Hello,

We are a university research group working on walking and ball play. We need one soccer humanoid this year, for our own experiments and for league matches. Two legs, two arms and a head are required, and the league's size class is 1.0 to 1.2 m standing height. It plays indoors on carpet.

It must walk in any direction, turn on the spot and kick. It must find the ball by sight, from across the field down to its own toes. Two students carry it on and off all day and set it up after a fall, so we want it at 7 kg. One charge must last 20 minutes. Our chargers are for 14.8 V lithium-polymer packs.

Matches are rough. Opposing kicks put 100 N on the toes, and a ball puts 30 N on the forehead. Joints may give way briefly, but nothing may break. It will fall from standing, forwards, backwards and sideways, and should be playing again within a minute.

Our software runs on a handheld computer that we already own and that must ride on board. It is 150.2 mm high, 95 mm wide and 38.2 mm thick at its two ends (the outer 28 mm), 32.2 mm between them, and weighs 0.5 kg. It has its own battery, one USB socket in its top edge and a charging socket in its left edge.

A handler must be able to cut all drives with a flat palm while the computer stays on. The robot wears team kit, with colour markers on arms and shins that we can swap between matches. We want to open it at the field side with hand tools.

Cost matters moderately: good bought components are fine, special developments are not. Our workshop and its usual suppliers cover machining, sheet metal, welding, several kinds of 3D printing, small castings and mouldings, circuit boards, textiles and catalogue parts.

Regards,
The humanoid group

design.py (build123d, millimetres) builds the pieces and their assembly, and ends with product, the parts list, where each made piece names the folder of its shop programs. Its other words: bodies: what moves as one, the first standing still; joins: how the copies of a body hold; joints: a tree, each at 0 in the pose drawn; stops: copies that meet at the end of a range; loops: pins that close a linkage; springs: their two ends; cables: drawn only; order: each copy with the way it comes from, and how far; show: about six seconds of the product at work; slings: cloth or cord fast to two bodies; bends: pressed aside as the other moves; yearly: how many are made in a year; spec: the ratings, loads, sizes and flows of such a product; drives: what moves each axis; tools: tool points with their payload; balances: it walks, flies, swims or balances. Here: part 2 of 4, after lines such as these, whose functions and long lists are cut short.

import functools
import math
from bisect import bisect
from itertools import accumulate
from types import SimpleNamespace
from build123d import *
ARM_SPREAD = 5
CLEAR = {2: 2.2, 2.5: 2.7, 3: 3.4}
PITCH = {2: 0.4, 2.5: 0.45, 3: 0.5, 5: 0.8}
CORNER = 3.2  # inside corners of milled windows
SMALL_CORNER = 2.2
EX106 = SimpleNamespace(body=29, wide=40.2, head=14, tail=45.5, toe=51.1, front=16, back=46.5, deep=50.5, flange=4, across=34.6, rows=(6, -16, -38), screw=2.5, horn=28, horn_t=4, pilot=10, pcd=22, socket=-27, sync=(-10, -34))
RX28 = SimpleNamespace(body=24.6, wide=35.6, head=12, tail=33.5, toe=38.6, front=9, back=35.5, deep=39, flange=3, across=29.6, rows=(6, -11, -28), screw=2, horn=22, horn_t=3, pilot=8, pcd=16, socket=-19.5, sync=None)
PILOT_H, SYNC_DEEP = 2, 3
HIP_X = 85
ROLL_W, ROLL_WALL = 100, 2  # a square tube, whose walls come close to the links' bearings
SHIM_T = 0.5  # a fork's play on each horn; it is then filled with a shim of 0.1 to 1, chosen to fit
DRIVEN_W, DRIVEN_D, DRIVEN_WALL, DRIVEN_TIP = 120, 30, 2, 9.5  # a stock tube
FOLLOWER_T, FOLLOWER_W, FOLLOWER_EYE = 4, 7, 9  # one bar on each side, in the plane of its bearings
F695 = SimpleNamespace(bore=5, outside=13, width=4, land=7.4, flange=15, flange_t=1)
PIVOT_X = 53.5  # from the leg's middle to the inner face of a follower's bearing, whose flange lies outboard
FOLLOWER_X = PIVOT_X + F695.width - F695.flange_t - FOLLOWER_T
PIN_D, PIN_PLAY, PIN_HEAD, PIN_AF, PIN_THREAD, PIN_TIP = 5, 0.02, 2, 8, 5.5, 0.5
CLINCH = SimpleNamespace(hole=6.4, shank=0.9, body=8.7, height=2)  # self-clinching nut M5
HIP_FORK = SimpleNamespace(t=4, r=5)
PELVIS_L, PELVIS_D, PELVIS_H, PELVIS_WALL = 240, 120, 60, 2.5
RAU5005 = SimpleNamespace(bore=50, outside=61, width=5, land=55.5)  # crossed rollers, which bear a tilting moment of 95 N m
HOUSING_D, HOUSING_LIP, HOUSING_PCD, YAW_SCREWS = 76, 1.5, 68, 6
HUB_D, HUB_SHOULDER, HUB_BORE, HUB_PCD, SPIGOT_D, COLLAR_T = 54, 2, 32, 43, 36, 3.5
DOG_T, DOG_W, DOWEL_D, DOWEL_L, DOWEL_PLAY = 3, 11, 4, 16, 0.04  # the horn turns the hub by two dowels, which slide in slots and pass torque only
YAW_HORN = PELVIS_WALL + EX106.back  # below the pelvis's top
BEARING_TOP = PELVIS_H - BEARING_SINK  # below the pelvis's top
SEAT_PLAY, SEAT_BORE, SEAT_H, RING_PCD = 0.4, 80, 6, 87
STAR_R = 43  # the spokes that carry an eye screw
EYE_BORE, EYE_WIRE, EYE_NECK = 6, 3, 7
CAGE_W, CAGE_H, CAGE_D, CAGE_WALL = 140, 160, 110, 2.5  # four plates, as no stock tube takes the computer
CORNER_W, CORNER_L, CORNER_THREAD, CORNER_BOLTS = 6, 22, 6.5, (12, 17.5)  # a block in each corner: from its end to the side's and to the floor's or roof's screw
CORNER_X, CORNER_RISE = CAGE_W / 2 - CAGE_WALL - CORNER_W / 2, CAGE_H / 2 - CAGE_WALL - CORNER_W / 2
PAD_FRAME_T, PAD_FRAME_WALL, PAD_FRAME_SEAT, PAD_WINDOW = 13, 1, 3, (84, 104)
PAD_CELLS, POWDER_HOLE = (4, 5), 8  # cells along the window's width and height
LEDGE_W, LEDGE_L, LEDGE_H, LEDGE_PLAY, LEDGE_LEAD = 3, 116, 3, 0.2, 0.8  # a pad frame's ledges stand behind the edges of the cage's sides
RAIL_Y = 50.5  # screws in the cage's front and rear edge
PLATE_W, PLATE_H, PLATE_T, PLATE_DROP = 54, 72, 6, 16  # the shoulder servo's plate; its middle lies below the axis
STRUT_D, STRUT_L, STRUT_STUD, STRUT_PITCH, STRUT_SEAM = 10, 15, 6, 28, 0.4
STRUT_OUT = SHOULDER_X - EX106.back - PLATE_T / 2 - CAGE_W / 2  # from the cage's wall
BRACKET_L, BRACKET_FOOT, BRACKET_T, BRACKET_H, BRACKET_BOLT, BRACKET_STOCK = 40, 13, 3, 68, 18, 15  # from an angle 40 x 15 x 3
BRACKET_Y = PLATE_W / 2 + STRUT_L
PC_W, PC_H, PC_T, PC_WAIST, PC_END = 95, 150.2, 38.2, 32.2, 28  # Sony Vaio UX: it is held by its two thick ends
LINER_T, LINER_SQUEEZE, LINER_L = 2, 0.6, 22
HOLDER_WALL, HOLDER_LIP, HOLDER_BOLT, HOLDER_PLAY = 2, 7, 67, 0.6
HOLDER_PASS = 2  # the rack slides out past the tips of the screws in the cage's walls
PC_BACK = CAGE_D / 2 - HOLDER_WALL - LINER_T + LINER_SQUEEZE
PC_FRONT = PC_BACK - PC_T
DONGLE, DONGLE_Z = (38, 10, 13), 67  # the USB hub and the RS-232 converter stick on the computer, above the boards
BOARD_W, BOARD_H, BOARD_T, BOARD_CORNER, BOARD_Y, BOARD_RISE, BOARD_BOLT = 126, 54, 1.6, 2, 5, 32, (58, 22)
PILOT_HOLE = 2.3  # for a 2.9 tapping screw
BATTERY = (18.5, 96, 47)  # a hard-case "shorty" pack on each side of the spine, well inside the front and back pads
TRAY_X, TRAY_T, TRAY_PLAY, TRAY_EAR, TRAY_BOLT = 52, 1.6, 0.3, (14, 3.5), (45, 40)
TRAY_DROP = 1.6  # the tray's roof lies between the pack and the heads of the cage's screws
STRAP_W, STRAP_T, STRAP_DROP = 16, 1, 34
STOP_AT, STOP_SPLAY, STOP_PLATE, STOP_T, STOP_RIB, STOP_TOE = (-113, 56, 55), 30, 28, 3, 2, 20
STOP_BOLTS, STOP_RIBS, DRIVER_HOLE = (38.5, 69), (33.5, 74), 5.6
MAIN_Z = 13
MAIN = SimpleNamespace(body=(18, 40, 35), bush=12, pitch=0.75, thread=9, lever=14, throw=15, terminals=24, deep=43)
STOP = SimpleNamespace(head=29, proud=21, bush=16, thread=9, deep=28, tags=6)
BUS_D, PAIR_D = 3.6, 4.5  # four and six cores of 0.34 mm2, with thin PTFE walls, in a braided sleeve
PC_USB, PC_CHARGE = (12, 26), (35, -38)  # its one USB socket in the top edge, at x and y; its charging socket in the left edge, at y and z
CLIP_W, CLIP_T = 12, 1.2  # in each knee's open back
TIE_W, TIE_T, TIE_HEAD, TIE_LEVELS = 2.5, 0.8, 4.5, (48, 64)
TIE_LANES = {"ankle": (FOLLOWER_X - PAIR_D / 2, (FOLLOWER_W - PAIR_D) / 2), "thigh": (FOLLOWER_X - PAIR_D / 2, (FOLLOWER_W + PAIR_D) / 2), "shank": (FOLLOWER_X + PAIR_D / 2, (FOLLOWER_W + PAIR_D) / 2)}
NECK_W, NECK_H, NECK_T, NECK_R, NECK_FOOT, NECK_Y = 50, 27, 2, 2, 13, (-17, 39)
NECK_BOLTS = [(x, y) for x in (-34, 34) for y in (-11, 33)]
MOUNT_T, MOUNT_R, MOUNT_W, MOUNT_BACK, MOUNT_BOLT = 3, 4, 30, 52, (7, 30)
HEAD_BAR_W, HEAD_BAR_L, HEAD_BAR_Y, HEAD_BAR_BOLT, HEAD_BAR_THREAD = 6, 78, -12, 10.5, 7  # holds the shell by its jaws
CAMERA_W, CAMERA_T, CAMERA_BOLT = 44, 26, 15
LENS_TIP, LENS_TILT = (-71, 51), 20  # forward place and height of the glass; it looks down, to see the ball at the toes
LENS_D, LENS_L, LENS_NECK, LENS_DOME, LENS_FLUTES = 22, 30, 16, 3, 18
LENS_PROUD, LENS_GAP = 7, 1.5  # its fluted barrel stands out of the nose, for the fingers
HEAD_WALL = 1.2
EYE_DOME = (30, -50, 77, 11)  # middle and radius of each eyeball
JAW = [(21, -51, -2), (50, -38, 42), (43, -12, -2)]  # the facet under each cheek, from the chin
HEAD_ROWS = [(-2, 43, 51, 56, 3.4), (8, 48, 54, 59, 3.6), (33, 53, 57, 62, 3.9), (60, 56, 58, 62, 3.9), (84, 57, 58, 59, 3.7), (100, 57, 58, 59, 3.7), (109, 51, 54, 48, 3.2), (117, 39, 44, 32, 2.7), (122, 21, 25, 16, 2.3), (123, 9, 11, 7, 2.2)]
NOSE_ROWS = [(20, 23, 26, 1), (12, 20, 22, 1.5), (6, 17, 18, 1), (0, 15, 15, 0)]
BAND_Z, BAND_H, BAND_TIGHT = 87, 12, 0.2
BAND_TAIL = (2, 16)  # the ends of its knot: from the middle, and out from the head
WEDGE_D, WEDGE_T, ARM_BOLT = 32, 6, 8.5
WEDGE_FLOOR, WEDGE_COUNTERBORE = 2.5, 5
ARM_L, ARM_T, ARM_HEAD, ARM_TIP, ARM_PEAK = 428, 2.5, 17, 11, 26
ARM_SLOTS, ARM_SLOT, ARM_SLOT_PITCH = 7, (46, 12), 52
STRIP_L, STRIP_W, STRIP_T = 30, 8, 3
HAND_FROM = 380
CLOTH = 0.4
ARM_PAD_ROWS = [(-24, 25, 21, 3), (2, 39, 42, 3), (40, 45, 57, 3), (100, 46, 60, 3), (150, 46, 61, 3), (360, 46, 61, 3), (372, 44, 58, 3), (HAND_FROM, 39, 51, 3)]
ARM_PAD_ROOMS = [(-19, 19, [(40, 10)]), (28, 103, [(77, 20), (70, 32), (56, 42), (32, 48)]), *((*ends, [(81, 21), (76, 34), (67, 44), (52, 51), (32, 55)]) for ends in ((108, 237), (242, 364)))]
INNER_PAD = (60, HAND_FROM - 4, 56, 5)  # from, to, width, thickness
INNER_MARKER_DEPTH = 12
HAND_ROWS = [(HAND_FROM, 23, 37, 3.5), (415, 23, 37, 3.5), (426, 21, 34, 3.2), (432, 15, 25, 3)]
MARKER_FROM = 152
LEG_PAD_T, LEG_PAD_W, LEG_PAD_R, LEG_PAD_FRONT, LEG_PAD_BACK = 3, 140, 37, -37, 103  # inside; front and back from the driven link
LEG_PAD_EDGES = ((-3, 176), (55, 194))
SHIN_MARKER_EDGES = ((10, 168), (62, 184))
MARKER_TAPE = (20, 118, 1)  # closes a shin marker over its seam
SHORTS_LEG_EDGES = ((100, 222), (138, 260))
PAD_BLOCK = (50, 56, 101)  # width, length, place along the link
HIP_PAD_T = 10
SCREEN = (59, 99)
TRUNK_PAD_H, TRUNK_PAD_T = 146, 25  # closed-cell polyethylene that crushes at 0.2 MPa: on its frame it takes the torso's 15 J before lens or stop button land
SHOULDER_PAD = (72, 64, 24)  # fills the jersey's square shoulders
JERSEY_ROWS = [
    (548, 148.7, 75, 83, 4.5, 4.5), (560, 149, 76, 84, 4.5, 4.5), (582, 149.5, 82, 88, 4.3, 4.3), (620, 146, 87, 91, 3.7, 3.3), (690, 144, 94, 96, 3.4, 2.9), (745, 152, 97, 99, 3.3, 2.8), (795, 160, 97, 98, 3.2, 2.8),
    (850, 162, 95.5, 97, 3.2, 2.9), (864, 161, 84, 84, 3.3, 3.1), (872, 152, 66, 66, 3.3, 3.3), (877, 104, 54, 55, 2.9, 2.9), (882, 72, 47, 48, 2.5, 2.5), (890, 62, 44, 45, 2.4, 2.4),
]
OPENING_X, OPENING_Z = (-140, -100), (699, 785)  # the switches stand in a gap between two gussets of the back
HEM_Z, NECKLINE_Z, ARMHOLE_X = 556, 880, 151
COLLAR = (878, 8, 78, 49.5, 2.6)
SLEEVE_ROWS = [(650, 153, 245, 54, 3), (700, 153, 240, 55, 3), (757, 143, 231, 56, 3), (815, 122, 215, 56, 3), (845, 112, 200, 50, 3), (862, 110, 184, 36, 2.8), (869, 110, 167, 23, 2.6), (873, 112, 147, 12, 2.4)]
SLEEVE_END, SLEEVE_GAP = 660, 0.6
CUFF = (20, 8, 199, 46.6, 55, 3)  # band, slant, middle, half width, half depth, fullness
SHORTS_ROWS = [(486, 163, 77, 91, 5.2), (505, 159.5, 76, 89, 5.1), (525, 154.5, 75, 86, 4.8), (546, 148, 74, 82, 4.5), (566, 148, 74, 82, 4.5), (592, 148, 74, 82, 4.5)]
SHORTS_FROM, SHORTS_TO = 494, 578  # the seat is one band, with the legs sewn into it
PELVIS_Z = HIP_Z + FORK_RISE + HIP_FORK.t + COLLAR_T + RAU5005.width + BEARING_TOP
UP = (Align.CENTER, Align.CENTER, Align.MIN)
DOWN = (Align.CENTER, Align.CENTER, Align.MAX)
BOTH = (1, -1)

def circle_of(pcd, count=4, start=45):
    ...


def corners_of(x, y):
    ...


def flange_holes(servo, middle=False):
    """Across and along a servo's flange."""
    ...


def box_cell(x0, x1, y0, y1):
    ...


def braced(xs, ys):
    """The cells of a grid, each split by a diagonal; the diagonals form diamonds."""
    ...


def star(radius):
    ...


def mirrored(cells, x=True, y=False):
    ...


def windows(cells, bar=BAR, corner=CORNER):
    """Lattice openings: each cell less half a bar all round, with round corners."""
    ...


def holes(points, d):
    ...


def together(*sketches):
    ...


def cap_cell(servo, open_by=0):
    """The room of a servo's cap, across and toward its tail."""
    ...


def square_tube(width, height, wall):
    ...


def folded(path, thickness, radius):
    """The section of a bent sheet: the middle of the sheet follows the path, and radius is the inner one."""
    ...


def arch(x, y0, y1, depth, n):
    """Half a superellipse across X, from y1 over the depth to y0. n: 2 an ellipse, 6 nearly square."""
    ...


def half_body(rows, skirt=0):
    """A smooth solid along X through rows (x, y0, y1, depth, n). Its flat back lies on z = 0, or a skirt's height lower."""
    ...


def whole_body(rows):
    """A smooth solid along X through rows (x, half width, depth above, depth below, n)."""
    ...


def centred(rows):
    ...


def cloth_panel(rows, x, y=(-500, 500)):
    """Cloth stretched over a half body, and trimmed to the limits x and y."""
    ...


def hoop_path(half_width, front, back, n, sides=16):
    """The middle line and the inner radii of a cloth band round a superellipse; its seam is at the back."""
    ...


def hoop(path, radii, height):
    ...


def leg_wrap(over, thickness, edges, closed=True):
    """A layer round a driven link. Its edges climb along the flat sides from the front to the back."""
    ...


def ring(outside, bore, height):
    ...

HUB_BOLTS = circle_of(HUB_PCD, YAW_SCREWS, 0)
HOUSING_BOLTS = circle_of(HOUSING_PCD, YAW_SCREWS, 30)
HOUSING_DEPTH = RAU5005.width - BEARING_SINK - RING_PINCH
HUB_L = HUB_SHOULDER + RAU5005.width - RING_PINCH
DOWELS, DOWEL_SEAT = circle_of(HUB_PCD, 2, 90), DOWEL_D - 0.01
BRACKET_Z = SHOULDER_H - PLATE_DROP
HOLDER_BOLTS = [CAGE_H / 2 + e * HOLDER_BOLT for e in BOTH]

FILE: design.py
def cage_side():
    """Its openings, and its holes by diameter. On the left, the lowest rear window lets the charger's plug in to the computer; the right side carries the switches."""
    edge, rail = RAIL_Y - 2, CAGE_WALL + CORNER_W - 1
    corners = [(y, CAGE_H / 2 + z) for y, z in corners_of(CAGE_D / 2 - CORNER_BOLTS[0], CORNER_RISE)]
    threads = [(y, BRACKET_Z + z) for y, z in corners_of(RAIL_Y, BRACKET_BOLT)] + [(RAIL_Y, z) for z in STOP_BOLTS]
    return windows(braced([-edge, 0, edge], [rail, 55, 105, CAGE_H - rail]), 4), {CLEAR[3]: [(RAIL_Y, z) for z in HOLDER_BOLTS], CLEAR[2.5]: corners, 2.5: threads}


DECK_BOLTS = corners_of(CORNER_X, CAGE_D / 2 - CORNER_BOLTS[1])


def cage_floor():
    edge, front = CAGE_W / 2 - CAGE_WALL - 2, CAGE_D / 2 - 4
    cells = [*mirrored([box_cell(46, edge, -27, 27)]), *mirrored([box_cell(50, CORNER_X - 4, 32, front)], True, True), *mirrored([[(-24, 42), (24, 42), (46, front), (-46, front)]], False, True)]
    return together(windows(star(STAR_R)), windows(cells, 0)), {CLEAR[3]: [(0, 0), *circle_of(RING_PCD)], CLEAR[2.5]: DECK_BOLTS, 2.5: corners_of(*TRAY_BOLT)}


def cage_roof():
    edge, corner, front = CAGE_W / 2 - CAGE_WALL - 2, CORNER_X - 4, CAGE_D / 2 - 4
    cells = [*mirrored([box_cell(2, corner, -front, -19), box_cell(2, corner, 39, front), box_cell(39, edge, -15, 33)]), box_cell(-29, 29, -15, 35)]
    return windows(cells, 0), {CLEAR[2.5]: DECK_BOLTS, 2.5: NECK_BOLTS}


SIDE_OUTLINE, DECK_OUTLINE = box_cell(-CAGE_D / 2, CAGE_D / 2, CAGE_WALL, CAGE_H - CAGE_WALL), box_cell(-CAGE_W / 2, CAGE_W / 2, -CAGE_D / 2, CAGE_D / 2)


def cage_plate(outline, openings, bores):
    with BuildPart() as plate:
        with BuildSketch():
            Polygon(*outline, align=None)
            add(openings, mode=Mode.SUBTRACT)
        extrude(amount=CAGE_WALL)
        for d, spots in bores.items():
            with Locations(*spots):
                Hole(d / 2)
    return plate.part


def make_cage_side():
    return cage_plate(SIDE_OUTLINE, *cage_side())


def make_cage_floor():
    return cage_plate(DECK_OUTLINE, *cage_floor())


def make_cage_roof():
    return cage_plate(DECK_OUTLINE, *cage_roof())


def make_cage_corner():
    """Square bar, tapped M2.5 across for two plates, and in its end for a pad frame."""
    with BuildPart() as block:
        Box(CORNER_W, CORNER_W, CORNER_L, align=DOWN)
        Hole(2.5 / 2, depth=CORNER_THREAD)
        with Locations(Pos(0, 0, -CORNER_BOLTS[0]) * Rot(0, 90, 0), Pos(0, 0, -CORNER_BOLTS[1]) * Rot(90, 0, 0)):
            Hole(2.5 / 2)
    return block.part


def make_pad_frame():
    """A hollow frame with cross ribs. It backs the whole of a trunk pad, leads a fall into the cage's edges, and keeps the cage square; its ledges back the cage's sides when a dive lands on a shoulder."""
    wall, bolts, (wide, high), (across, up) = PAD_FRAME_WALL, corners_of(CORNER_X, CORNER_RISE), PAD_WINDOW, PAD_CELLS
    band = (CAGE_W - wide) / 2
    room = band - 2 * wall
    cells = [
        ((wide / across, high + band, across, 2), (wide / across - wall, room)),
        ((wide + band, high / up, 2, up), (room, high / up - wall)),
        ((wide + band, high + band, 2, 2), (room, room)),
    ]
    with BuildPart() as frame:
        with BuildSketch():
            RectangleRounded(CAGE_W, CAGE_H, 2)
            RectangleRounded(wide, high, 6, mode=Mode.SUBTRACT)
        extrude(amount=PAD_FRAME_T)
        for grid, size in cells:
            with Locations((0, 0, wall)), GridLocations(*grid):
                Box(*size, PAD_FRAME_T - 2 * wall, align=UP, mode=Mode.SUBTRACT)
                Cylinder(POWDER_HOLE / 2, wall, align=DOWN, mode=Mode.SUBTRACT)
        with Locations(*bolts):
            Box(9.2, 9.2, PAD_FRAME_T, align=UP)
        with Locations(*((x, y, PAD_FRAME_T) for x, y in bolts)):
            CounterBoreHole(CLEAR[2.5] / 2, DRIVER_HOLE / 2, PAD_FRAME_T - PAD_FRAME_SEAT)
        with GridLocations(CAGE_W - 2 * (CAGE_WALL + LEDGE_PLAY) - LEDGE_W, 1, 2, 1):
            Box(LEDGE_W, LEDGE_L, LEDGE_H, align=DOWN)
        tips = frame.edges().group_by(Axis.Z)[0].sort_by(Axis.X)
        chamfer([tips[0], tips[-1]], LEDGE_LEAD)
    return frame.part


STRUT_LEVELS = (-STRUT_PITCH, 0, STRUT_PITCH)


def bracket_lattice():
    near, far, top = BRACKET_T + 1, STRUT_OUT - 2, BRACKET_H / 2 - 2
    cells = mirrored([[(near, 1), (far, 1), (far, top - 2)], [(near, 1), (far, top), (near, top)]], False, True)
    return Plane.XZ * together(windows(cells, 4, SMALL_CORNER), holes([(STRUT_OUT, z) for z in STRUT_LEVELS], CLEAR[3]))


def bracket_foot():
    """The foot is cut back to a lobe round each screw, and has a row of lightening holes."""
    waist, lobe, beyond = BRACKET_T + 5.5, 5, BRACKET_STOCK + 8
    half = [(waist, BRACKET_BOLT - lobe - 7), (BRACKET_FOOT, BRACKET_BOLT - lobe), (BRACKET_FOOT, BRACKET_BOLT + lobe), (waist, BRACKET_BOLT + lobe + 7), (waist, BRACKET_H), (beyond, BRACKET_H)]
    with BuildSketch() as scallops:
        Polygon(*half, *((y, -z) for y, z in half[::-1]), align=None)
        fillet(scallops.vertices().group_by(Axis.X)[0], 4)
    row = [(BRACKET_T + 2.5, z) for z in (0, *(e * (BRACKET_BOLT + step) for e in BOTH for step in (-9, 9)))]
    return Plane.YZ * together(scallops.sketch, holes([(RAIL_Y - BRACKET_Y, e * BRACKET_BOLT) for e in BOTH], CLEAR[2.5]), holes(row, CLEAR[2]))


def bracket_profile():
    return [(0, 0), (BRACKET_L, 0), (BRACKET_L, BRACKET_T), (BRACKET_T, BRACKET_T), (BRACKET_T, BRACKET_STOCK), (0, BRACKET_STOCK)]


def make_shoulder_bracket():
    with BuildPart() as bracket:
        with BuildSketch():
            Polygon(*bracket_profile(), align=None)
        extrude(amount=BRACKET_H / 2, both=True)
        extrude(bracket_lattice(), amount=BRACKET_FOOT, both=True, mode=Mode.SUBTRACT)
        extrude(bracket_foot(), amount=BRACKET_T, both=True, mode=Mode.SUBTRACT)
    return bracket.part


STUD_HOLE = STRUT_STUD + 2.5


def shoulder_plate_face():
    return together(windows([[(across, -along) for across, along in cap_cell(EX106)]], 0), holes(flange_holes(EX106), CLEAR[2.5]))


def make_shoulder_plate():
    """Carries a servo by its back flange; the struts' studs go into its edges."""
    with BuildPart() as plate:
        with Locations((0, -PLATE_DROP)):
            Box(PLATE_W, PLATE_H, PLATE_T, align=DOWN)
        extrude(shoulder_plate_face(), amount=-PLATE_T, mode=Mode.SUBTRACT)
        with Locations(*(Pos(e * PLATE_W / 2, level - PLATE_DROP, -PLATE_T / 2) * Rot(0, e * 90, 0) for e in BOTH for level in STRUT_LEVELS)):
            Hole(3 / 2, depth=STUD_HOLE)
    return plate.part


HOLDER_FLOOR = PC_W / 2 + LINER_T - LINER_SQUEEZE
BOARD_BOLTS = [e * BOARD_RISE + f * BOARD_BOLT[1] for e in BOTH for f in BOTH]


def make_computer_holder():
    """A padded channel for one edge of the computer, with posts for the boards and windows for its sockets and vents; its middle is the cage's. A web ties each of the two posts that it hangs by to the channel."""
    wall, side, height, lining = HOLDER_WALL, CAGE_W / 2 - CAGE_WALL - 0.1, CAGE_H - 2 * CAGE_WALL - 0.6, LINER_T - LINER_SQUEEZE
    front, back = PC_FRONT - lining - wall, PC_BACK + lining + wall
    with BuildPart() as holder:
        with Locations((PC_W / 2 - HOLDER_LIP, front, 0)):
            Box(HOLDER_FLOOR + wall - PC_W / 2 + HOLDER_LIP, back - front, height, align=(Align.MIN, Align.MIN, Align.CENTER))
        with Locations((HOLDER_FLOOR, front, 0)):
            Box(side - HOLDER_FLOOR - HOLDER_PASS, wall, height - 2 * CORNER_W, align=(Align.MIN, Align.MIN, Align.CENTER))
        with Locations((HOLDER_FLOOR, front + wall, 0)):
            Box(PC_W, PC_T + 2 * lining, PC_H + 2 * HOLDER_PLAY, align=(Align.MAX, Align.MIN, Align.CENTER), mode=Mode.SUBTRACT)
        extrude(Plane.YZ * windows(mirrored([box_cell(front + 5, back - 5, 3, PC_H / 2 - PC_END)], False, True), 0), amount=side, mode=Mode.SUBTRACT)
        with BuildSketch(*(Plane.XY.offset(e * HOLDER_BOLT) for e in BOTH)):
            Polygon((HOLDER_FLOOR + wall, front + wall), (side - HOLDER_PASS, RAIL_Y), (HOLDER_FLOOR + wall, RAIL_Y), align=None)
        extrude(amount=wall / 2, both=True)
        with Locations(*(Pos(side, RAIL_Y, e * HOLDER_BOLT) * Rot(0, 90, 0) for e in BOTH)):
            Cylinder(3.5, side - HOLDER_FLOOR - 0.5, align=DOWN)
            Hole(PILOT_HOLE / 2, depth=10)
        with Locations(*(Pos(BOARD_BOLT[0], BOARD_Y, z) * Rot(90, 0, 0) for z in BOARD_BOLTS)):
            Cylinder(3.5, front - BOARD_Y + 5, align=DOWN)
            Hole(PILOT_HOLE / 2, depth=12)
    return holder.part


def switch_seat(height):
    """On the face of the switches' plate, in the cage's frame, with z outward and y up."""
    return Pos(*STOP_AT[:2], height) * Rot(0, 0, STOP_SPLAY + 180) * Rot(90, 0, 0)


def make_stop_holder():
    """A ribbed bracket on the cage's right side, in the cage's frame; the stop button stands in its plate, over the main switch."""
    wall, (low, high), seat = -CAGE_W / 2, STOP_RIBS, switch_seat(0)
    inner, outer, behind = (tuple((seat * Pos(x, 0, z)).position)[:2] for x, z in ((-STOP_PLATE / 2, 0), (STOP_PLATE / 2, 0), (STOP_PLATE / 2, -STOP_T)))
    with BuildPart() as holder:
        with BuildSketch(Plane.XY.offset(low), Plane.XY.offset(high - STOP_RIB)):
            Polygon((wall, CAGE_D / 2), inner, outer, behind, (wall - STOP_T, STOP_TOE), (wall, STOP_TOE), align=None)
        extrude(amount=STOP_RIB)
        with BuildSketch(Plane.XY.offset(low)):
            Polygon((wall, CAGE_D / 2), inner, (inner[0], inner[1] - STOP_RIB), (wall - STOP_T, CAGE_D / 2 - 1), (wall - STOP_T, STOP_TOE), (wall, STOP_TOE), align=None)
        extrude(amount=high - low)
        with BuildSketch(Plane(seat)):
            Polygon(*box_cell(-STOP_PLATE / 2, STOP_PLATE / 2, MAIN_Z, high), align=None)
            with Locations((0, MAIN_Z)):
                Circle(STOP_PLATE / 2)
                Circle((MAIN.bush + 0.3) / 2, mode=Mode.SUBTRACT)
            with Locations((0, STOP_AT[2])):
                Circle((STOP.bush + 0.3) / 2, mode=Mode.SUBTRACT)
        extrude(amount=-STOP_T)
        bolts = [(RAIL_Y, z) for z in STOP_BOLTS]
        extrude(Plane.YZ.offset(wall) * holes(bolts, CLEAR[2.5]), amount=-STOP_T, mode=Mode.SUBTRACT)
        extrude(Plane.YZ.offset(wall - STOP_T) * holes(bolts, DRIVER_HOLE), amount=-CAGE_W, mode=Mode.SUBTRACT)
    return holder.part


def slab(width, height, thickness, corner, window=None):
    with BuildPart() as pad:
        with BuildSketch():
            RectangleRounded(width, height, corner)
            if window:
                RectangleRounded(*window, corner / 2, mode=Mode.SUBTRACT)
        extrude(amount=thickness)
    return pad.part


def lining_path():
    x, y = (PC_W + LINER_T) / 2 - LINER_SQUEEZE, (PC_T + LINER_T) / 2 - LINER_SQUEEZE
    return [(PC_W / 2 - HOLDER_LIP, -y), (x, -y), (x, y), (PC_W / 2 - HOLDER_LIP, y)]


def make_computer_liner():
    """Grips one of the computer's four corners on three sides."""
    with BuildPart() as liner:
        extrude(folded(lining_path(), LINER_T, LINER_T), amount=LINER_L / 2, both=True)
    return liner.part


def bare_board():
    with BuildPart() as board:
        with BuildSketch():
            RectangleRounded(BOARD_W, BOARD_H, BOARD_CORNER)
            with Locations(*corners_of(*BOARD_BOLT)):
                Circle(3.2 / 2, mode=Mode.SUBTRACT)
        extrude(amount=BOARD_T)
    return board.part


def make_power_board():
    return bare_board()


def make_controller_board():
    return bare_board()


TRAY_W, TRAY_H = (size + 2 * (TRAY_PLAY + TRAY_T) for size in BATTERY[::2])
BATTERY_X, BATTERY_Z = TRAY_X + TRAY_W / 2, -TRAY_DROP - TRAY_H + TRAY_T + BATTERY[2] / 2


def make_battery_tray():
    """A sleeve that hangs by two ears under the cage's edge; the pack slides in from the front, and a strap round its ends keeps it there."""
    half, (ear_w, ear_t), (bolt_x, bolt_y) = BATTERY[1] / 2, TRAY_EAR, TRAY_BOLT
    with BuildPart() as tray:
        extrude(Plane.XZ * Pos(BATTERY_X, -TRAY_DROP - TRAY_H / 2) * square_tube(TRAY_W, TRAY_H, TRAY_T), amount=half, both=True)
        extrude(Plane.YZ * Pos(0, -TRAY_DROP) * windows(braced([3 - half, 0, half - 3], [3 - TRAY_H, -5]), 5), amount=CAGE_W, mode=Mode.SUBTRACT)
        with BuildSketch(), Locations(*((TRAY_X, e * bolt_y) for e in BOTH)):
            Rectangle(TRAY_X - bolt_x + 4, ear_w, align=(Align.MAX, Align.CENTER))
        extrude(amount=-ear_t)
        extrude(holes([(bolt_x, e * bolt_y) for e in BOTH], CLEAR[2.5]), amount=-ear_t, mode=Mode.SUBTRACT)
        with BuildSketch():
            with Locations(*((BATTERY_X, e * bolt_y) for e in BOTH)):
                Rectangle(TRAY_W, ear_w)
            add(holes(DECK_BOLTS, DRIVER_HOLE), mode=Mode.SUBTRACT)
        extrude(amount=-TRAY_DROP)
    return tray.part


# ======== Neck and head

def neck_path():
    x, t = NECK_W / 2 - NECK_T / 2, NECK_T / 2
    return [(-NECK_W / 2 - NECK_FOOT, t), (-x, t), (-x, NECK_H - t), (x, NECK_H - t), (x, t), (NECK_W / 2 + NECK_FOOT, t)]


def make_neck_frame():
    with BuildPart() as neck:
        extrude(Plane.XZ.offset(-NECK_Y[1]) * folded(neck_path(), NECK_T, NECK_R), amount=NECK_Y[1] - NECK_Y[0], dir=(0, -1, 0))
        top = together(windows([cap_cell(RX28)], 0), holes([(across, -along) for across, along in flange_holes(RX28)], CLEAR[2]))
        extrude(together(top, holes(NECK_BOLTS, CLEAR[2.5])), amount=NECK_H, mode=Mode.SUBTRACT)
        extrude(Plane.YZ * windows([box_cell(NECK_Y[0] + 6, NECK_Y[1] - 6, 8, NECK_H - 8)], 0), amount=NECK_W, both=True, mode=Mode.SUBTRACT)
    return neck.part


GLASS = Pos(0, *LENS_TIP) * Rot(90 + LENS_TILT, 0, 0)  # z along the view, y up
CAMERA_FACE, NOSE_MOUTH = GLASS * Pos(0, 0, -LENS_L), GLASS * Pos(0, 0, -LENS_DOME - LENS_PROUD)
MOUNT_WIDE = CAMERA_BOLT + 5


def mount_path():
    t = MOUNT_T / 2
    _, y, z = (CAMERA_FACE * Pos(0, MOUNT_WIDE, t)).position
    return [(y, z), (y + (z - t) * math.tan(math.radians(LENS_TILT)), t), (MOUNT_BACK - t, t), (MOUNT_BACK - t, MOUNT_BOLT[1] + 6)]


CAMERA_BOLTS = corners_of(CAMERA_BOLT, CAMERA_BOLT)
HEAD_BOLTS = [(e * MOUNT_BOLT[0], MOUNT_BOLT[1]) for e in BOTH]
HEAD_BAR_BOLTS = [(e * HEAD_BAR_BOLT, HEAD_BAR_Y) for e in BOTH]
HEAD_BAR_AT = (HEAD_BAR_Y, MOUNT_T + HEAD_BAR_W / 2)


def make_camera_mount():
    """Stands on the neck's horn. The camera hangs behind its leaning front leg, which takes no load from the head shell."""
    wide, low = MOUNT_WIDE, -CAMERA_BOLT - 4
    with BuildPart() as mount:
        extrude(Plane.YZ * folded(mount_path(), MOUNT_T, MOUNT_R), amount=MOUNT_W / 2, both=True)
        with BuildSketch(Plane(CAMERA_FACE)):
            Polygon((-MOUNT_W / 2, low - 12), (MOUNT_W / 2, low - 12), (wide, low), (wide, wide), (-wide, wide), (-wide, low), align=None)
        extrude(amount=MOUNT_T)
        leg = together(holes(CAMERA_BOLTS, CLEAR[3]), holes([(0, 0)], LENS_D + 4), windows([box_cell(-7, 7, low - 24, low)], 0))
        extrude(Plane(CAMERA_FACE) * leg, amount=MOUNT_T, mode=Mode.SUBTRACT)
        extrude(Plane.XZ * holes(HEAD_BOLTS, 3), amount=-MOUNT_BACK, mode=Mode.SUBTRACT)
        base = together(holes([(0, 0)], RX28.pilot + 0.2), holes(circle_of(RX28.pcd), CLEAR[2]), holes(HEAD_BAR_BOLTS, CLEAR[2.5]))
        extrude(base, amount=MOUNT_T, mode=Mode.SUBTRACT)
    return mount.part


def make_head_bar():
    """Square bar across the mount's base, next to the horn; tapped M3 in each end for the shell."""
    with BuildPart() as bar:
        Box(HEAD_BAR_L, HEAD_BAR_W, HEAD_BAR_W)
        with Locations(*((x, 0) for x, _ in HEAD_BAR_BOLTS)):
            Hole(2.5 / 2)
        with Locations(*(Pos(e * HEAD_BAR_L / 2, 0, 0) * Rot(0, e * 90, 0) for e in BOTH)):
            Hole(3 / 2, depth=HEAD_BAR_THREAD)
    return bar.part


FACING = Plane((0, 0, 0), x_dir=(0, 0, 1), z_dir=(0, -1, 0))  # a body's X upward, its depth to the front
AVERTED = Plane((0, 0, 0), x_dir=(0, 0, 1), z_dir=(0, 1, 0))
HEAD_BOSS, JAW_BOSS = 5, 3
HEAD_DOUBLER = (44, 34, 58)  # width, height and inner face of the thick wall round the bosses


def jaw_planes(depth=0):
    """Each faces outward, and lies so deep under its facet."""
    planes = []
    for e in BOTH:
        chin, cheek, angle = (Vector(e * x, y, z) for x, y, z in JAW)
        planes.append(Plane(chin, z_dir=(angle - chin).cross(cheek - chin) * e).offset(-depth))
    return planes


def make_head_shell():
    """Open below, with domed eyes and a faceted jaw; the lens stands out of the nose. It is screwed on at both jaws and at the back."""
    top, wall = HEAD_ROWS[-1][0], HEAD_WALL
    room = [(z - 1 if z < 0 else z - wall * max(0, (z - 100) / (top - 100)), w - wall, a - wall, b - wall, n) for z, w, a, b, n in HEAD_ROWS]
    jaws = [Pos(e * HEAD_BAR_L / 2, *HEAD_BAR_AT) * Rot(0, e * 90, 0) for e in BOTH]
    with BuildPart() as hollow:
        add(FACING * whole_body(room))
        for plane in jaw_planes(wall):
            split(bisect_by=plane, keep=Keep.BOTTOM)
        with BuildSketch(Plane.XZ.offset(-HEAD_DOUBLER[2])), Locations((0, MOUNT_BOLT[1])):
            RectangleRounded(*HEAD_DOUBLER[:2], 16)
        extrude(amount=-20, mode=Mode.SUBTRACT)
        with Locations(*jaws):
            Cylinder(6, 20, align=UP, mode=Mode.SUBTRACT)
    with BuildPart() as shell:
        add(FACING * whole_body(HEAD_ROWS))
        for plane in jaw_planes():
            split(bisect_by=plane, keep=Keep.BOTTOM)
        for behind, half_width, half_height, rise in NOSE_ROWS:
            with BuildSketch(Plane(NOSE_MOUTH).offset(-behind)), Locations((0, rise)):
                Ellipse(half_width, half_height)
        loft()
        with Locations(*((e * EYE_DOME[0], *EYE_DOME[1:3]) for e in BOTH)):
            Sphere(EYE_DOME[3], rotation=(0, 0, 90))
        add(hollow.part, mode=Mode.SUBTRACT)
        with Locations(NOSE_MOUTH):
            Hole(LENS_D / 2 + LENS_GAP, depth=LENS_L)
        with Locations(*(jaw * Pos(0, 0, JAW_BOSS) for jaw in jaws)):
            Hole(CLEAR[3] / 2, depth=JAW_BOSS)
            Cylinder(6.4 / 2, 20, align=UP, mode=Mode.SUBTRACT)
        extrude(Plane.XZ.offset(-MOUNT_BACK) * holes(HEAD_BOLTS, 10), amount=-8.8)
        extrude(Plane.XZ.offset(-MOUNT_BACK) * holes(HEAD_BOLTS, CLEAR[3]), amount=-20, mode=Mode.SUBTRACT)
        extrude(Plane.XZ.offset(-MOUNT_BACK - HEAD_BOSS) * holes(HEAD_BOLTS, 6.4), amount=-20, mode=Mode.SUBTRACT)
    return shell.part


def headband_path():
    _, *sizes, fullness = HEAD_ROWS[4]
    path, radii = hoop_path(*(size - BAND_TIGHT for size in sizes), fullness)
    left, right = ([Vector(e * BAND_TAIL[0], path[0].Y + out) for out in (BAND_TAIL[1], 0)] for e in (-1, 1))
    return [*left, *path[1:-1], *right[::-1]], [1, min(radii), *radii[1:-1], min(radii), 1]


def make_headband():
    return hoop(*headband_path(), BAND_H)


# ======== Arms

WEDGE_FACE = Pos(0, 0, WEDGE_T) * Rot(0, -ARM_SPREAD, 0)  # x runs down the arm
ARM_BOLTS = corners_of(ARM_BOLT, ARM_BOLT)


def make_arm_wedge():
    """Sits on the EX-106 horn, and spreads the arm clear of the hips."""
    with BuildPart() as wedge:
        Cylinder(WEDGE_D / 2, 2 * WEDGE_T, align=UP)
        split(bisect_by=Plane(WEDGE_FACE), keep=Keep.BOTTOM)
        Hole(EX106.pilot / 2 + 0.05)
        with Locations(*((x, y, WEDGE_FLOOR) for x, y in circle_of(EX106.pcd, start=0))):
            Hole(CLEAR[2.5] / 2)
            Cylinder(WEDGE_COUNTERBORE / 2, WEDGE_T, align=UP, mode=Mode.SUBTRACT)
        with Locations(*(WEDGE_FACE * Pos(x, y) for x, y in ARM_BOLTS)):
            Hole(3 / 2)
    return wedge.part


def arm_outline():
    with BuildSketch() as outline:
        Polygon((-ARM_PEAK + 4, 6), (-ARM_PEAK + 4, -6), (-6, -ARM_HEAD), (20, -ARM_HEAD), (ARM_L, -ARM_TIP), (ARM_L, ARM_TIP), (20, ARM_HEAD), (-6, ARM_HEAD), align=None)
        fillet(outline.vertices(), 8)
    return outline.sketch


def arm_slots():
    with BuildSketch() as slots:
        with Locations(*((46 + k * ARM_SLOT_PITCH, 0) for k in range(ARM_SLOTS))):
            SlotOverall(*ARM_SLOT)
    return together(slots.sketch, holes([(0, 0)], EX106.pilot), holes([*ARM_BOLTS, (9 - ARM_PEAK, 0)], CLEAR[3]), holes(circle_of(EX106.pcd, start=0), CLEAR[2]))


def make_arm():
    with BuildPart() as arm:
        extrude(arm_outline(), amount=ARM_T)
        extrude(arm_slots(), amount=ARM_T, mode=Mode.SUBTRACT)
    return arm.part


def make_clamp_strip():
    with BuildPart() as strip:
        with BuildSketch():
            SlotOverall(STRIP_L, STRIP_W, rotation=90)
            with Locations((0, ARM_BOLT), (0, -ARM_BOLT)):
                Circle(CLEAR[3] / 2, mode=Mode.SUBTRACT)
        extrude(amount=STRIP_T)
    return strip.part


# ======== Padding

def arm_pad_groove():
    """The bed of the flat arm."""
    with BuildSketch() as bed:
        Polygon((-40, -ARM_HEAD - 0.5), (20, -ARM_HEAD - 0.5), (ARM_L + 12, -ARM_TIP - 0.5), (ARM_L + 12, ARM_TIP + 0.5), (20, ARM_HEAD + 0.5), (-40, ARM_HEAD + 0.5), align=None)
    return bed.sketch


def arm_pad_room(start, end, width):
    return windows([box_cell(start, end, -width / 2, width / 2)], 0, 8.5)


def make_arm_pad():
    with BuildPart() as pad:
        add(half_body(centred(ARM_PAD_ROWS)))
        extrude(arm_pad_groove(), amount=ARM_T, mode=Mode.SUBTRACT)
        for start, end, steps in ARM_PAD_ROOMS:
            for width, depth in steps:
                extrude(arm_pad_room(start, end, width), amount=depth, mode=Mode.SUBTRACT)
    return pad.part


def make_inner_arm_pad():
    start, end, width, thickness = INNER_PAD
    return slab(end - start, width, thickness, 12)


def make_hand_pad():
    with BuildPart() as pad:
        add(half_body(centred(HAND_ROWS)))
    return pad.part


def make_leg_pad():
    """Open at the back, where thigh and shank close up in a crouch."""
    return leg_wrap(0, LEG_PAD_T, LEG_PAD_EDGES, closed=False)


def make_pad_block():
    """Holds a leg's pad off its link, clear of the blocks' swing."""
    return slab(*PAD_BLOCK[:2], -LEG_PAD_FRONT - DRIVEN_D / 2, 8, [size - 16 for size in PAD_BLOCK[:2]])


def hip_pad_outline():
    _, half_width, front, back, n = SHORTS_ROWS[-1]
    rim = Wire([arch(0, -half_width, half_width, depth, n) for depth in (-front, back)])
    with BuildSketch() as outline:
        add(Face(Plane.YZ.to_local_coords(rim)))
        Rectangle(PELVIS_L, PELVIS_D, mode=Mode.SUBTRACT)
    return outline.sketch


def make_hip_pad():
    with BuildPart() as pad:
        extrude(hip_pad_outline(), amount=HIP_PAD_T, dir=(0, 0, 1))
    return pad.part

def trunk_pad(open_by=0):
    """Lies on a pad frame, about the cage's middle; its window reaches so much higher than the frame's."""
    with BuildPart() as pad:
        with BuildSketch() as outline:
            with Locations((0, (TRUNK_PAD_H - CAGE_H) / 2)):
                Rectangle(CAGE_W, TRUNK_PAD_H)
            with Locations((0, open_by / 2)):
                Rectangle(PAD_WINDOW[0], PAD_WINDOW[1] + open_by, mode=Mode.SUBTRACT)
            fillet(outline.vertices(), 6)
        extrude(amount=TRUNK_PAD_T)
    return pad.part


def make_chest_pad():
    """Its window lets the boards' heat out, and a hand in to the plugs."""
    return trunk_pad()


def make_back_pad():
    """Open to the top, so that the computer's heat rises out at the neck."""
    return trunk_pad(CAGE_H)


def make_shoulder_pad():
    return slab(*SHOULDER_PAD, 10, [size - 24 for size in SHOULDER_PAD[:2]])


# ======== Clothes: rows of the form, and the limits to which each panel is trimmed

def marker_rows(inner):
    """The forearm's marker follows its pad; the inner half is shallow."""
    rows = [(MARKER_FROM - 8, *ARM_PAD_ROWS[-3][1:]), *ARM_PAD_ROWS[-3:], (HAND_FROM + 3, 36, 47, 3)]
    return centred([(x, w, INNER_MARKER_DEPTH * depth / rows[0][2] if inner else depth, n) for x, w, depth, n in rows])


ARMHOLES = (-ARMHOLE_X, ARMHOLE_X)
SLEEVE_TRIM = (ARMHOLE_X + SLEEVE_GAP, 300)
BACK_ROWS = centred([(z, w, back, n) for z, w, _, back, _, n in JERSEY_ROWS])
PANELS = {
    "jersey front": (centred([(z, w, front, n) for z, w, front, _, n, _ in JERSEY_ROWS]), (HEM_Z, NECKLINE_Z), ARMHOLES),
    "jersey back": (BACK_ROWS, (HEM_Z, NECKLINE_Z), (OPENING_X[1], ARMHOLE_X)),
    "jersey side": (BACK_ROWS, (HEM_Z, NECKLINE_Z), (-ARMHOLE_X, OPENING_X[0])),
    "lower gusset": (BACK_ROWS, (HEM_Z, OPENING_Z[0]), OPENING_X),
    "upper gusset": (BACK_ROWS, (OPENING_Z[1], NECKLINE_Z), OPENING_X),
    "sleeve": (SLEEVE_ROWS, (SLEEVE_END, 900), SLEEVE_TRIM),  # the sleeves part from the body so that the arms can turn
    "shorts front": (centred([(z, w, front, n) for z, w, front, _, n in SHORTS_ROWS]), (SHORTS_FROM, SHORTS_TO)),
    "shorts back": (centred([(z, w, back, n) for z, w, _, back, n in SHORTS_ROWS]), (SHORTS_FROM, SHORTS_TO)),
    "outer marker": (marker_rows(False), (MARKER_FROM, HAND_FROM - 1)),
    "inner marker": (marker_rows(True), (MARKER_FROM, HAND_FROM - 1)),
}


def make_jersey_front():
    return cloth_panel(*PANELS["jersey front"])


def make_jersey_back():
    return cloth_panel(*PANELS["jersey back"])


def make_jersey_side():
    return cloth_panel(*PANELS["jersey side"])


def make_lower_gusset():
    return cloth_panel(*PANELS["lower gusset"])


def make_upper_gusset():
    return cloth_panel(*PANELS["upper gusset"])


@functools.cache
def make_sleeve_panel_a():
    """The back of the left sleeve, and the front of the right one."""
    return cloth_panel(*PANELS["sleeve"])


def make_sleeve_panel_b():
    with BuildPart() as panel:
        add(mirror(make_sleeve_panel_a(), Plane.XZ, mode=Mode.PRIVATE))
    return panel.part


def make_shorts_front():
    return cloth_panel(*PANELS["shorts front"])


def make_shorts_back():
    return cloth_panel(*PANELS["shorts back"])


def make_outer_arm_marker():
    return cloth_panel(*PANELS["outer marker"])


def make_inner_arm_marker():
    return cloth_panel(*PANELS["inner marker"])


def collar_path():
    return hoop_path(COLLAR[2], COLLAR[3], COLLAR[3] + 1, COLLAR[4])


def make_collar():
    return hoop(*collar_path(), COLLAR[1])


def cuff_path():
    return hoop_path(CUFF[3], CUFF[4], CUFF[4], CUFF[5])


def make_cuff():
    return hoop(*cuff_path(), CUFF[0])


def make_shorts_leg():
    return leg_wrap(LEG_PAD_T, CLOTH, SHORTS_LEG_EDGES)


def make_shin_marker():
    return leg_wrap(LEG_PAD_T, CLOTH, SHIN_MARKER_EDGES)


# ======== Bought parts

def socket_x(servo):
    return (servo.body + servo.wide) / 4


def socket_z(servo):
    return -servo.back + servo.flange + 7


def servo_case(servo):
    """Cap, two flanges with captive nuts, the front one ribbed, and a keyed four-pin socket on each side; an EX-106 also has a socket for its sync lead."""
    with BuildPart() as case:
        with BuildSketch(Plane.XY.offset(-servo.horn_t - 0.5)), Locations((0, (servo.head - servo.tail) / 2)):
            RectangleRounded(servo.body, servo.head + servo.tail, CORNER)
        extrude(amount=servo.horn_t + 0.5 - servo.deep)
        half, top = servo.wide / 2, servo.rows[0] + 3
        rim = [(servo.body / 2 - 1, top + 4), (half, top - 1), (half, servo.rows[2] - 5), (half - 8, -servo.toe)]
        with BuildSketch(Plane.XY.offset(-servo.front), Plane.XY.offset(servo.flange - servo.back)):
            Polygon(*((-x, y) for x, y in rim), *rim[::-1], align=None)
            with Locations(*flange_holes(servo, middle=True)):
                Circle(servo.screw / 2, mode=Mode.SUBTRACT)
        extrude(amount=-servo.flange)
        inside, ribs = -servo.front - servo.flange, [row + e * 4 for row in servo.rows for e in BOTH][1:]
        with BuildSketch(*(Plane.XZ.offset(-y) for y in ribs)):
            Polygon((-half + 1, inside), (half - 1, inside), (servo.body / 2, inside - 3), (-servo.body / 2, inside - 3), align=None)
        extrude(amount=0.5, both=True)
        if servo.sync:
            with Locations(*((e * servo.body / 2, *servo.sync) for e in BOTH)):
                Box(2 * SYNC_DEEP, 6, 3.5, mode=Mode.SUBTRACT)
        with Locations((0, servo.socket, socket_z(servo))):
            Box(servo.wide, 9, 14)
        with Locations(*((e * socket_x(servo), servo.socket - 4.5, socket_z(servo)) for e in BOTH)):
            Box(4, 10, 11, mode=Mode.SUBTRACT)
            with Locations((0, 0, 5.5)):
                Box(1.2, 10, 1.6, mode=Mode.SUBTRACT)
        Cylinder(servo.pilot / 2 - 0.95, 12, align=DOWN, mode=Mode.SUBTRACT)
    return case.part


def servo_horn(servo):
    with BuildPart() as horn:
        Cylinder(servo.horn / 2, servo.horn_t, align=DOWN)
        Cylinder(servo.pilot / 2 - 1, 11.95, align=DOWN)
        Cylinder(servo.pilot / 2, PILOT_H, align=UP)
        chamfer(horn.edges().sort_by(Axis.Z)[-1], 0.3)
        with Locations(*circle_of(servo.pcd, 8)):
            Hole(servo.screw / 2)
        with BuildSketch(Plane.XY.offset(PILOT_H)):
            RegularPolygon(1.25, 6, major_radius=False)
        extrude(amount=-2, mode=Mode.SUBTRACT)
    return horn.part


def tapped(d, start, end, male=False, pitch=None):
    return {"male": male, "d": d, "pitch": pitch or PITCH[d], "from": list(start), "to": list(end)}


def case_threads(servo):
    return [tapped(servo.screw, (x, y, z), (x, y, z - servo.flange)) for x, y in flange_holes(servo, middle=True) for z in (-servo.front, servo.flange - servo.back)]


def horn_threads(servo):
    return [tapped(servo.screw, (x, y, 0), (x, y, -servo.horn_t)) for x, y in circle_of(servo.pcd, 8)]


def inner_ring(bearing):
    return ring(bearing.land, bearing.bore, bearing.width)


def outer_ring(bearing):
    """With its balls and shields; the flange lies at the top."""
    with BuildPart() as outer:
        Cylinder(bearing.outside / 2, bearing.width, align=UP)
        with Locations((0, 0, bearing.width)):
            Cylinder(bearing.flange / 2, bearing.flange_t, align=DOWN)
        Hole(bearing.land / 2 + 0.05)
        with Locations((0, 0, 0), (0, 0, bearing.width)):
            Cylinder((bearing.outside + bearing.land) / 4 + 0.5, 0.6, mode=Mode.SUBTRACT)
    return outer.part


def roller_ring(bearing):
    """An outer ring with its crossed rollers."""
    return ring(bearing.outside, bearing.land + 0.1, bearing.width)


def clinch_nut():
    with BuildPart() as clinch:
        Cylinder(CLINCH.body / 2, CLINCH.height, align=UP)
        Cylinder(CLINCH.hole / 2, CLINCH.shank, align=DOWN)
        Hole(PIN_D / 2)
    return clinch.part


def dowel():
    with BuildPart() as pin:
        Cylinder(DOWEL_D / 2, DOWEL_L, align=UP)
        chamfer(pin.edges().filter_by(GeomType.CIRCLE), 0.4)
    return pin.part


def screw(head, d, length, key):
    """head: its outline as (radius, height), from the shank outward."""
    with BuildPart() as bolt:
        with BuildSketch(Plane.XZ):
            Polygon((0, -length), (0.38 * d, -length), (d / 2, 0.12 * d - length), *head, (0, head[-1][1]), align=None)
        revolve(axis=Axis.Z)
        with BuildSketch(Plane.XY.offset(head[-1][1])):
            RegularPolygon(key / 2, 6, major_radius=False)
        extrude(amount=-0.35 * d, mode=Mode.SUBTRACT)
    return bolt.part


def button_screw(d, length):
    across, high = {2.5: (4.7, 1.4), 3: (5.7, 1.65)}[d]
    return screw([(d / 2, 0), (across / 2, 0), (across / 2, 0.15 * high), (0.41 * across, 0.58 * high), (0.23 * across, high)], d, length, d - 1)


def cap_screw(length):
    return screw([(1, 0), (1.9, 0), (1.9, 1.8), (1.74, 2)], 2, length, 1.5)


def sunk_screw(length):
    return screw([(1.5, -1.86), (3.36, 0)], 3, length, 2)


def tapping_screw():
    with BuildPart() as bolt:
        with BuildSketch(Plane.XZ):
            Polygon((0, -9.5), (0.3, -9.5), (1.45, -7.2), (1.45, 0), (2.75, 0), (2.75, 1.4), (1.8, 2.4), (0, 2.4), align=None)
        revolve(axis=Axis.Z)
        with BuildSketch(Plane.XY.offset(2.4)):
            Rectangle(2.8, 0.6)
            Rectangle(0.6, 2.8)
        extrude(amount=-1.2, mode=Mode.SUBTRACT)
    return bolt.part


def nut(d, across, height, insert=0):
    with BuildPart() as hexagon:
        with BuildSketch():
            RegularPolygon(across / 2, 6, major_radius=False)
        extrude(amount=height)
        Cone(across / 2, across / 2 + height * 1.25, height, align=UP, mode=Mode.INTERSECT)
        if insert:
            Cylinder(0.46 * across, height + insert, align=UP)
            chamfer(hexagon.edges().sort_by(Axis.Z)[-1], 0.4)
        Hole(d / 2)
    return hexagon.part


def eye_screw(thread):
    """The eye's middle is the origin; the shank points to -z."""
    with BuildPart() as eye:
        Torus((EYE_BORE + EYE_WIRE) / 2, EYE_WIRE / 2, rotation=(0, 90, 0))
        with Locations((0, 0, -EYE_BORE / 2 - EYE_WIRE / 2)):
            Cylinder(EYE_WIRE / 2 - 0.2, EYE_WIRE, align=DOWN)
        with Locations((0, 0, -EYE_NECK)):
            Cylinder(EYE_WIRE / 2, thread, align=DOWN)
    return eye.part


def rubber_strut():
    with BuildPart() as strut:
        Cylinder(STRUT_D / 2, STRUT_L, align=UP)
        with Locations((0, 0, STRUT_L / 2)):
            Cylinder(STRUT_D / 2, STRUT_SEAM, mode=Mode.SUBTRACT)
            Cylinder(STRUT_D / 2 - STRUT_SEAM, STRUT_SEAM)
        with Locations((0, 0, -STRUT_STUD)):
            Cylinder(3 / 2, STRUT_L + 2 * STRUT_STUD, align=UP)
    return strut.part


def cable_clip():
    """Its adhesive face lies on x = 0; two cables snap in side by side along z."""
    with BuildPart() as clip:
        with BuildSketch():
            with Locations((CLIP_T + PAIR_D / 2, 0)):
                RectangleRounded(PAIR_D + 2 * CLIP_T, 2 * PAIR_D + 2 * CLIP_T, CLIP_T)
                Rectangle(PAIR_D, 2 * PAIR_D + 0.2, mode=Mode.SUBTRACT)
            with Locations((CLIP_T + PAIR_D, 0)):
                Rectangle(2 * CLIP_T + 1, PAIR_D - 1, mode=Mode.SUBTRACT)
        extrude(amount=CLIP_W / 2, both=True)
    return clip.part


def cable_tie(*feeds):
    """Drawn tight round a follower and the feeds that lie along it, in the follower's frame."""
    with BuildSketch() as bundle:
        with Locations((FOLLOWER_X + FOLLOWER_T / 2, 0)):
            Rectangle(FOLLOWER_T, FOLLOWER_W)
        with Locations(*(TIE_LANES[feed] for feed in feeds)):
            Circle(PAIR_D / 2)
    room = bundle.sketch.bounding_box()
    with BuildPart() as tie:
        with BuildSketch(), Locations(room.center()):
            RectangleRounded(room.size.X + 2 * TIE_T, room.size.Y + 2 * TIE_T, TIE_T)
            Rectangle(room.size.X, room.size.Y, mode=Mode.SUBTRACT)
        extrude(amount=TIE_W / 2, both=True)
        with Locations((room.center().X, room.max.Y, 0)):
            Box(TIE_HEAD, TIE_HEAD, TIE_HEAD, align=(Align.CENTER, Align.MIN, Align.CENTER))
    return tie.part


USB_A = (13, 5.6)


def computer():
    """Upright in the cage's back; the screen faces +y."""
    with BuildPart() as case:
        with BuildSketch(), Locations((0, PC_BACK - PC_T / 2)):
            RectangleRounded(PC_W, PC_T, 3)
        extrude(amount=PC_H / 2, both=True)
        with BuildSketch(Plane.YZ):
            waist, step = PC_H / 2 - PC_END, PC_T - PC_WAIST
            Polygon((PC_FRONT, -waist), (PC_FRONT + step, 2 * step - waist), (PC_FRONT + step, waist - 2 * step), (PC_FRONT, waist), align=None)
        extrude(amount=PC_W, both=True, mode=Mode.SUBTRACT)
        with Locations((0, PC_BACK, 0)):
            Box(SCREEN[0], 1.6, SCREEN[1], mode=Mode.SUBTRACT)
        with Locations((*PC_USB, PC_H / 2)):
            Box(*USB_A, 16, mode=Mode.SUBTRACT)
        with Locations(Pos(PC_W / 2, *PC_CHARGE) * Rot(0, 90, 0)):
            Hole(3.3, depth=9)
    return case.part


HUB_SOCKETS = {"computer": -9, "camera": 9}  # along its front


def dongle(*sockets):
    """About its middle; its sockets face -y. One end has the USB connection to its neighbour."""
    with BuildPart() as case:
        Box(*DONGLE)
        fillet(case.edges().filter_by(Axis.Y), 2)
        with Locations(*((x, -DONGLE[1] / 2, 0) for x in sockets)):
            Box(USB_A[0], 12, USB_A[1], mode=Mode.SUBTRACT)
    return case.part


def battery():
    with BuildPart() as pack:
        Box(*BATTERY)
        fillet(pack.edges().filter_by(Axis.Y), 2)
    return pack.part


def battery_strap():
    with BuildPart() as strap:
        with BuildSketch():
            RectangleRounded(TRAY_W + 2 * STRAP_T, BATTERY[1] + 2 * STRAP_T, STRAP_T)
            Rectangle(TRAY_W, BATTERY[1], mode=Mode.SUBTRACT)
        extrude(amount=STRAP_W / 2, both=True)
    return strap.part


def marker_tape():
    return slab(*MARKER_TAPE, 2)


def stop_button():
    """Its shoulder lies on z = 0, over an M16 x 1 bush; the mushroom latches, and is turned to let go."""
    r, top, body = STOP.head / 2, STOP.proud, STOP.tags - STOP.deep
    with BuildPart() as button:
        with BuildSketch(Plane.XZ):
            with BuildLine():
                Polyline((0, top), (0, body), (7, body), (7, -STOP.thread), (STOP.bush / 2, -STOP.thread), (STOP.bush / 2, 0), (10, 0), (10, 6), (8, 6), (8, 11), (r, 11), (r, top - 4))
                RadiusArc((r, top - 4), (0, top), -2 * r)
            make_face()
        revolve(axis=Axis.Z)
        with GridLocations(STOP.tags, 1, 2, 1):
            Box(0.5, 2.8, STOP.deep, align=DOWN)
    return button.part


def main_switch():
    """Its shoulder lies on z = 0, under an M12 x 0.75 bush; the lever is up, on, and two screw terminals stand behind."""
    with BuildPart() as switch:
        Box(*MAIN.body, align=DOWN)
        fillet(switch.edges().filter_by(Axis.Z), 2)
        Cylinder(MAIN.bush / 2, MAIN.thread, align=UP)
        with Locations(Pos(0, 0, MAIN.thread - 1) * Rot(-MAIN.throw, 0, 0)):
            Cone(2, 3, MAIN.lever, align=UP)
        fillet(switch.edges().sort_by(Axis.Z)[-1], 2)
        with GridLocations(1, MAIN.terminals, 1, 2):
            Box(9, 4, MAIN.deep, align=DOWN)
    return switch.part


def camera():
    """Its back lies on z = 0; an M12 x 0.5 lens mount and four M3 in front, a USB socket behind."""
    with BuildPart() as case:
        with BuildSketch():
            RectangleRounded(CAMERA_W, CAMERA_W, 4)
        extrude(amount=CAMERA_T)
        with Locations(*((x, y, CAMERA_T) for x, y in CAMERA_BOLTS)):
            Hole(3 / 2, depth=6)
        Box(8, 4.4, 12, mode=Mode.SUBTRACT)
        with Locations((0, 0, CAMERA_T)):
            Hole(12 / 2, depth=8)
    return case.part


def lens():
    r, rim = LENS_D / 2, LENS_L - LENS_DOME
    with BuildPart() as barrel:
        with BuildSketch(Plane.XZ):
            with BuildLine():
                Polyline((0, LENS_L), (0, -6), (6, -6), (6, 0), (LENS_NECK / 2, 0), (LENS_NECK / 2, 12), (r, 16), (r, rim), (r - 2, rim))
                RadiusArc((r - 2, rim), (0, LENS_L), -15)
            make_face()
        revolve(axis=Axis.Z)
        with BuildSketch(Plane.XY.offset(rim - 1)), PolarLocations(r, LENS_FLUTES, 10):
            Circle(0.7)
        extrude(amount=2 - LENS_PROUD, mode=Mode.SUBTRACT)
    return barrel.part


# ======== Where each copy stands, what it moves with, and how it goes in

PLACES, BODIES, JOINS, JOINTS, LOOPS, DRIVES = {}, {"pelvis": []}, [], [], [], []
X, Y, Z = (1, 0, 0), (0, 1, 0), (0, 0, 1)
FLIP = Rot(0, 180, 0)


def place(piece, body, location):
    PLACES.setdefault(piece, []).append(location)
    BODIES.setdefault(body, []).append(f"{piece}-{len(PLACES[piece])}")
    return BODIES[body][-1]


def point(frame, *xyz):
    return [round(v, 4) for v in (frame * Pos(*xyz) if xyz else frame).position]


def way(frame, direction=Z, by=1):
    return [round(by * v, 5) for v in (frame * Pos(*direction)).position - frame.position]


def facing(origin, out, up):
    """A frame with z along out and y along up."""
    return Plane(origin, x_dir=Vector(up).cross(Vector(out)), z_dir=out).location


def put(copies, frame=None, direction=Z, travel=40):
    step = {"put": copies if isinstance(copies, list) else [copies]}
    return step | {"from": way(frame, direction), "travel": travel} if frame else step


def wound(copy):
    return {"put": [copy], "in_place": "wound"}


def group(name, steps, frame, direction, travel):
    return [{"group": name, "steps": steps}, put("@" + name, frame, direction, travel)]


def fasten(piece, body, frame, spots, travel=12):
    """Screws or nuts on the frame's XY plane; they come along its z."""
    return put([place(piece, body, frame * Pos(x, y)) for x, y in spots], frame, Z, travel)


def hinge(name, on, moves, frame, axis, span=None, **more):
    JOINTS.append({"name": name, "type": "hinge", "on": on, "moves": moves, "at": point(frame), "axis": way(frame, axis), **({"range": list(span)} if span else {}), **more})


def drive(joint, servos, holding=8.4, speed=330):
    """Peak is the holding torque at 14.8 V; a third of it is taken as borne for long."""
    master = servos[0]  # in a pair, master and slave drive side by side, and the torques are those of both
    DRIVES.append({"joint": joint, "by": master, "rated": round(len(servos) * holding / 3, 1), "peak": len(servos) * holding, "speed": speed, "brake": False})


def fit_servo(case_body, case_at, horn_body, horn_at, kind="Servo"):
    return [place(f"{kind} case", case_body, case_at), place(f"{kind} horn", horn_body, horn_at)]


def fit_bearing(link, link_body, pin_body, seat):
    """seat: on the bearing's plain face, with z toward its flange. Gives the step that presses it into its link."""
    rings = [place("Pivot bearing outer ring", link_body, seat), place("Pivot bearing inner ring", pin_body, seat)]
    JOINS.append([rings[0], link, "press"])
    return put(rings, seat, Z, 10)


def fit_pin(body, at, piece="Pivot pin", bearing=PIVOT_X):
    """at: on a pivot's axis in the leg's middle, with z outward."""
    return put(place(piece, body, at * Pos(0, 0, bearing + F695.width)), at, Z, 20)


def fit_boss(block, body, at, piece):
    """The nut and the spacer of a pivot in a roll block's wall."""
    clinch, spacer = place("Clinch nut", body, at * Pos(0, 0, ROLL_W / 2 - ROLL_WALL) * FLIP), place(piece, body, at * Pos(0, 0, ROLL_W / 2))
    JOINS.extend([[clinch, block, "press"], [spacer, block, "glue"]])
    return [put(clinch, at, (0, 0, -1), 6), put(spacer, at, Z, 6)]


def fit_horn(screw, body, horn, cheek):
    """Shims a cheek on its horn, and screws it tight. horn: on the horn's face; the shim comes from its -y."""
    return [put(place("Horn shim", body, horn), horn, (0, -1, 0), 30), fasten(screw, body, horn * Pos(0, 0, SHIM_T + cheek), circle_of(EX106.pcd))]


def build_yaw(side, name, hip):
    """Gives the steps that fit a leg's yaw drive and hip fork to the pelvis."""
    fork_b = f"{name} hip fork"
    down = FRAMES[name]["yaw"] = facing((side * HIP_X, 0, PELVIS_Z - YAW_HORN), (0, 0, -1), (0, -1, 0))
    servo = fit_servo("pelvis", down, fork_b, down)
    top = down * Pos(0, 0, BEARING_TOP - YAW_HORN)
    under, hub_at = top * Pos(0, 0, RAU5005.width), top * Pos(0, 0, -HUB_SHOULDER)
    housing, hub = place("Yaw housing", "pelvis", under * Pos(0, 0, -HOUSING_DEPTH) * FLIP), place("Yaw hub", fork_b, hub_at)
    rings = [place("Yaw bearing outer ring", "pelvis", top), place("Yaw bearing inner ring", fork_b, top)]
    dowels = [place("Dowel", fork_b, hub_at * Pos(x, y, HUB_L - DOWEL_L)) for x, y in DOWELS]
    JOINS.extend([[rings[0], housing, "press"], [rings[1], hub, "press"], *([pin, hub, "press"] for pin in dowels)])
    hinge(f"{name} hip yaw", "pelvis", fork_b, hip, Z, (-45, 45))
    drive(f"{name} hip yaw", [servo])
    return [
        {"put": servo, "path": [[0, 0, -EX106.deep + EX106.back - 0.2], [side * 70, 0, 0]]},
        fasten("Screw M2.5x6", "pelvis", down * Pos(0, 0, -YAW_HORN) * FLIP, flange_holes(EX106)),  # they are tightened last, once the dowels have centred the servo
        put(place("Yaw dog", fork_b, down), down, Z, 20),
        fasten("Screw M2.5x6", fork_b, down * Pos(0, 0, DOG_T), circle_of(EX106.pcd)),
        *group(f"{name} yaw bearing", [put(housing), put(rings, hip, Z, 12), put(hub, hip, Z, 20), put(dowels, hip, Z, 12)], down, Z, 25),
        fasten("Sunk screw M3x10", "pelvis", under * Pos(0, 0, HOUSING_LIP), HOUSING_BOLTS),
        put(place("Yaw collar", fork_b, under), down, Z, 10),
        put(place("Hip fork", fork_b, hip * FLIP), down, Z, 10),
        fasten("Screw M3x14", fork_b, under * Pos(0, 0, COLLAR_T + HIP_FORK.t), HUB_BOLTS, 16),
    ]
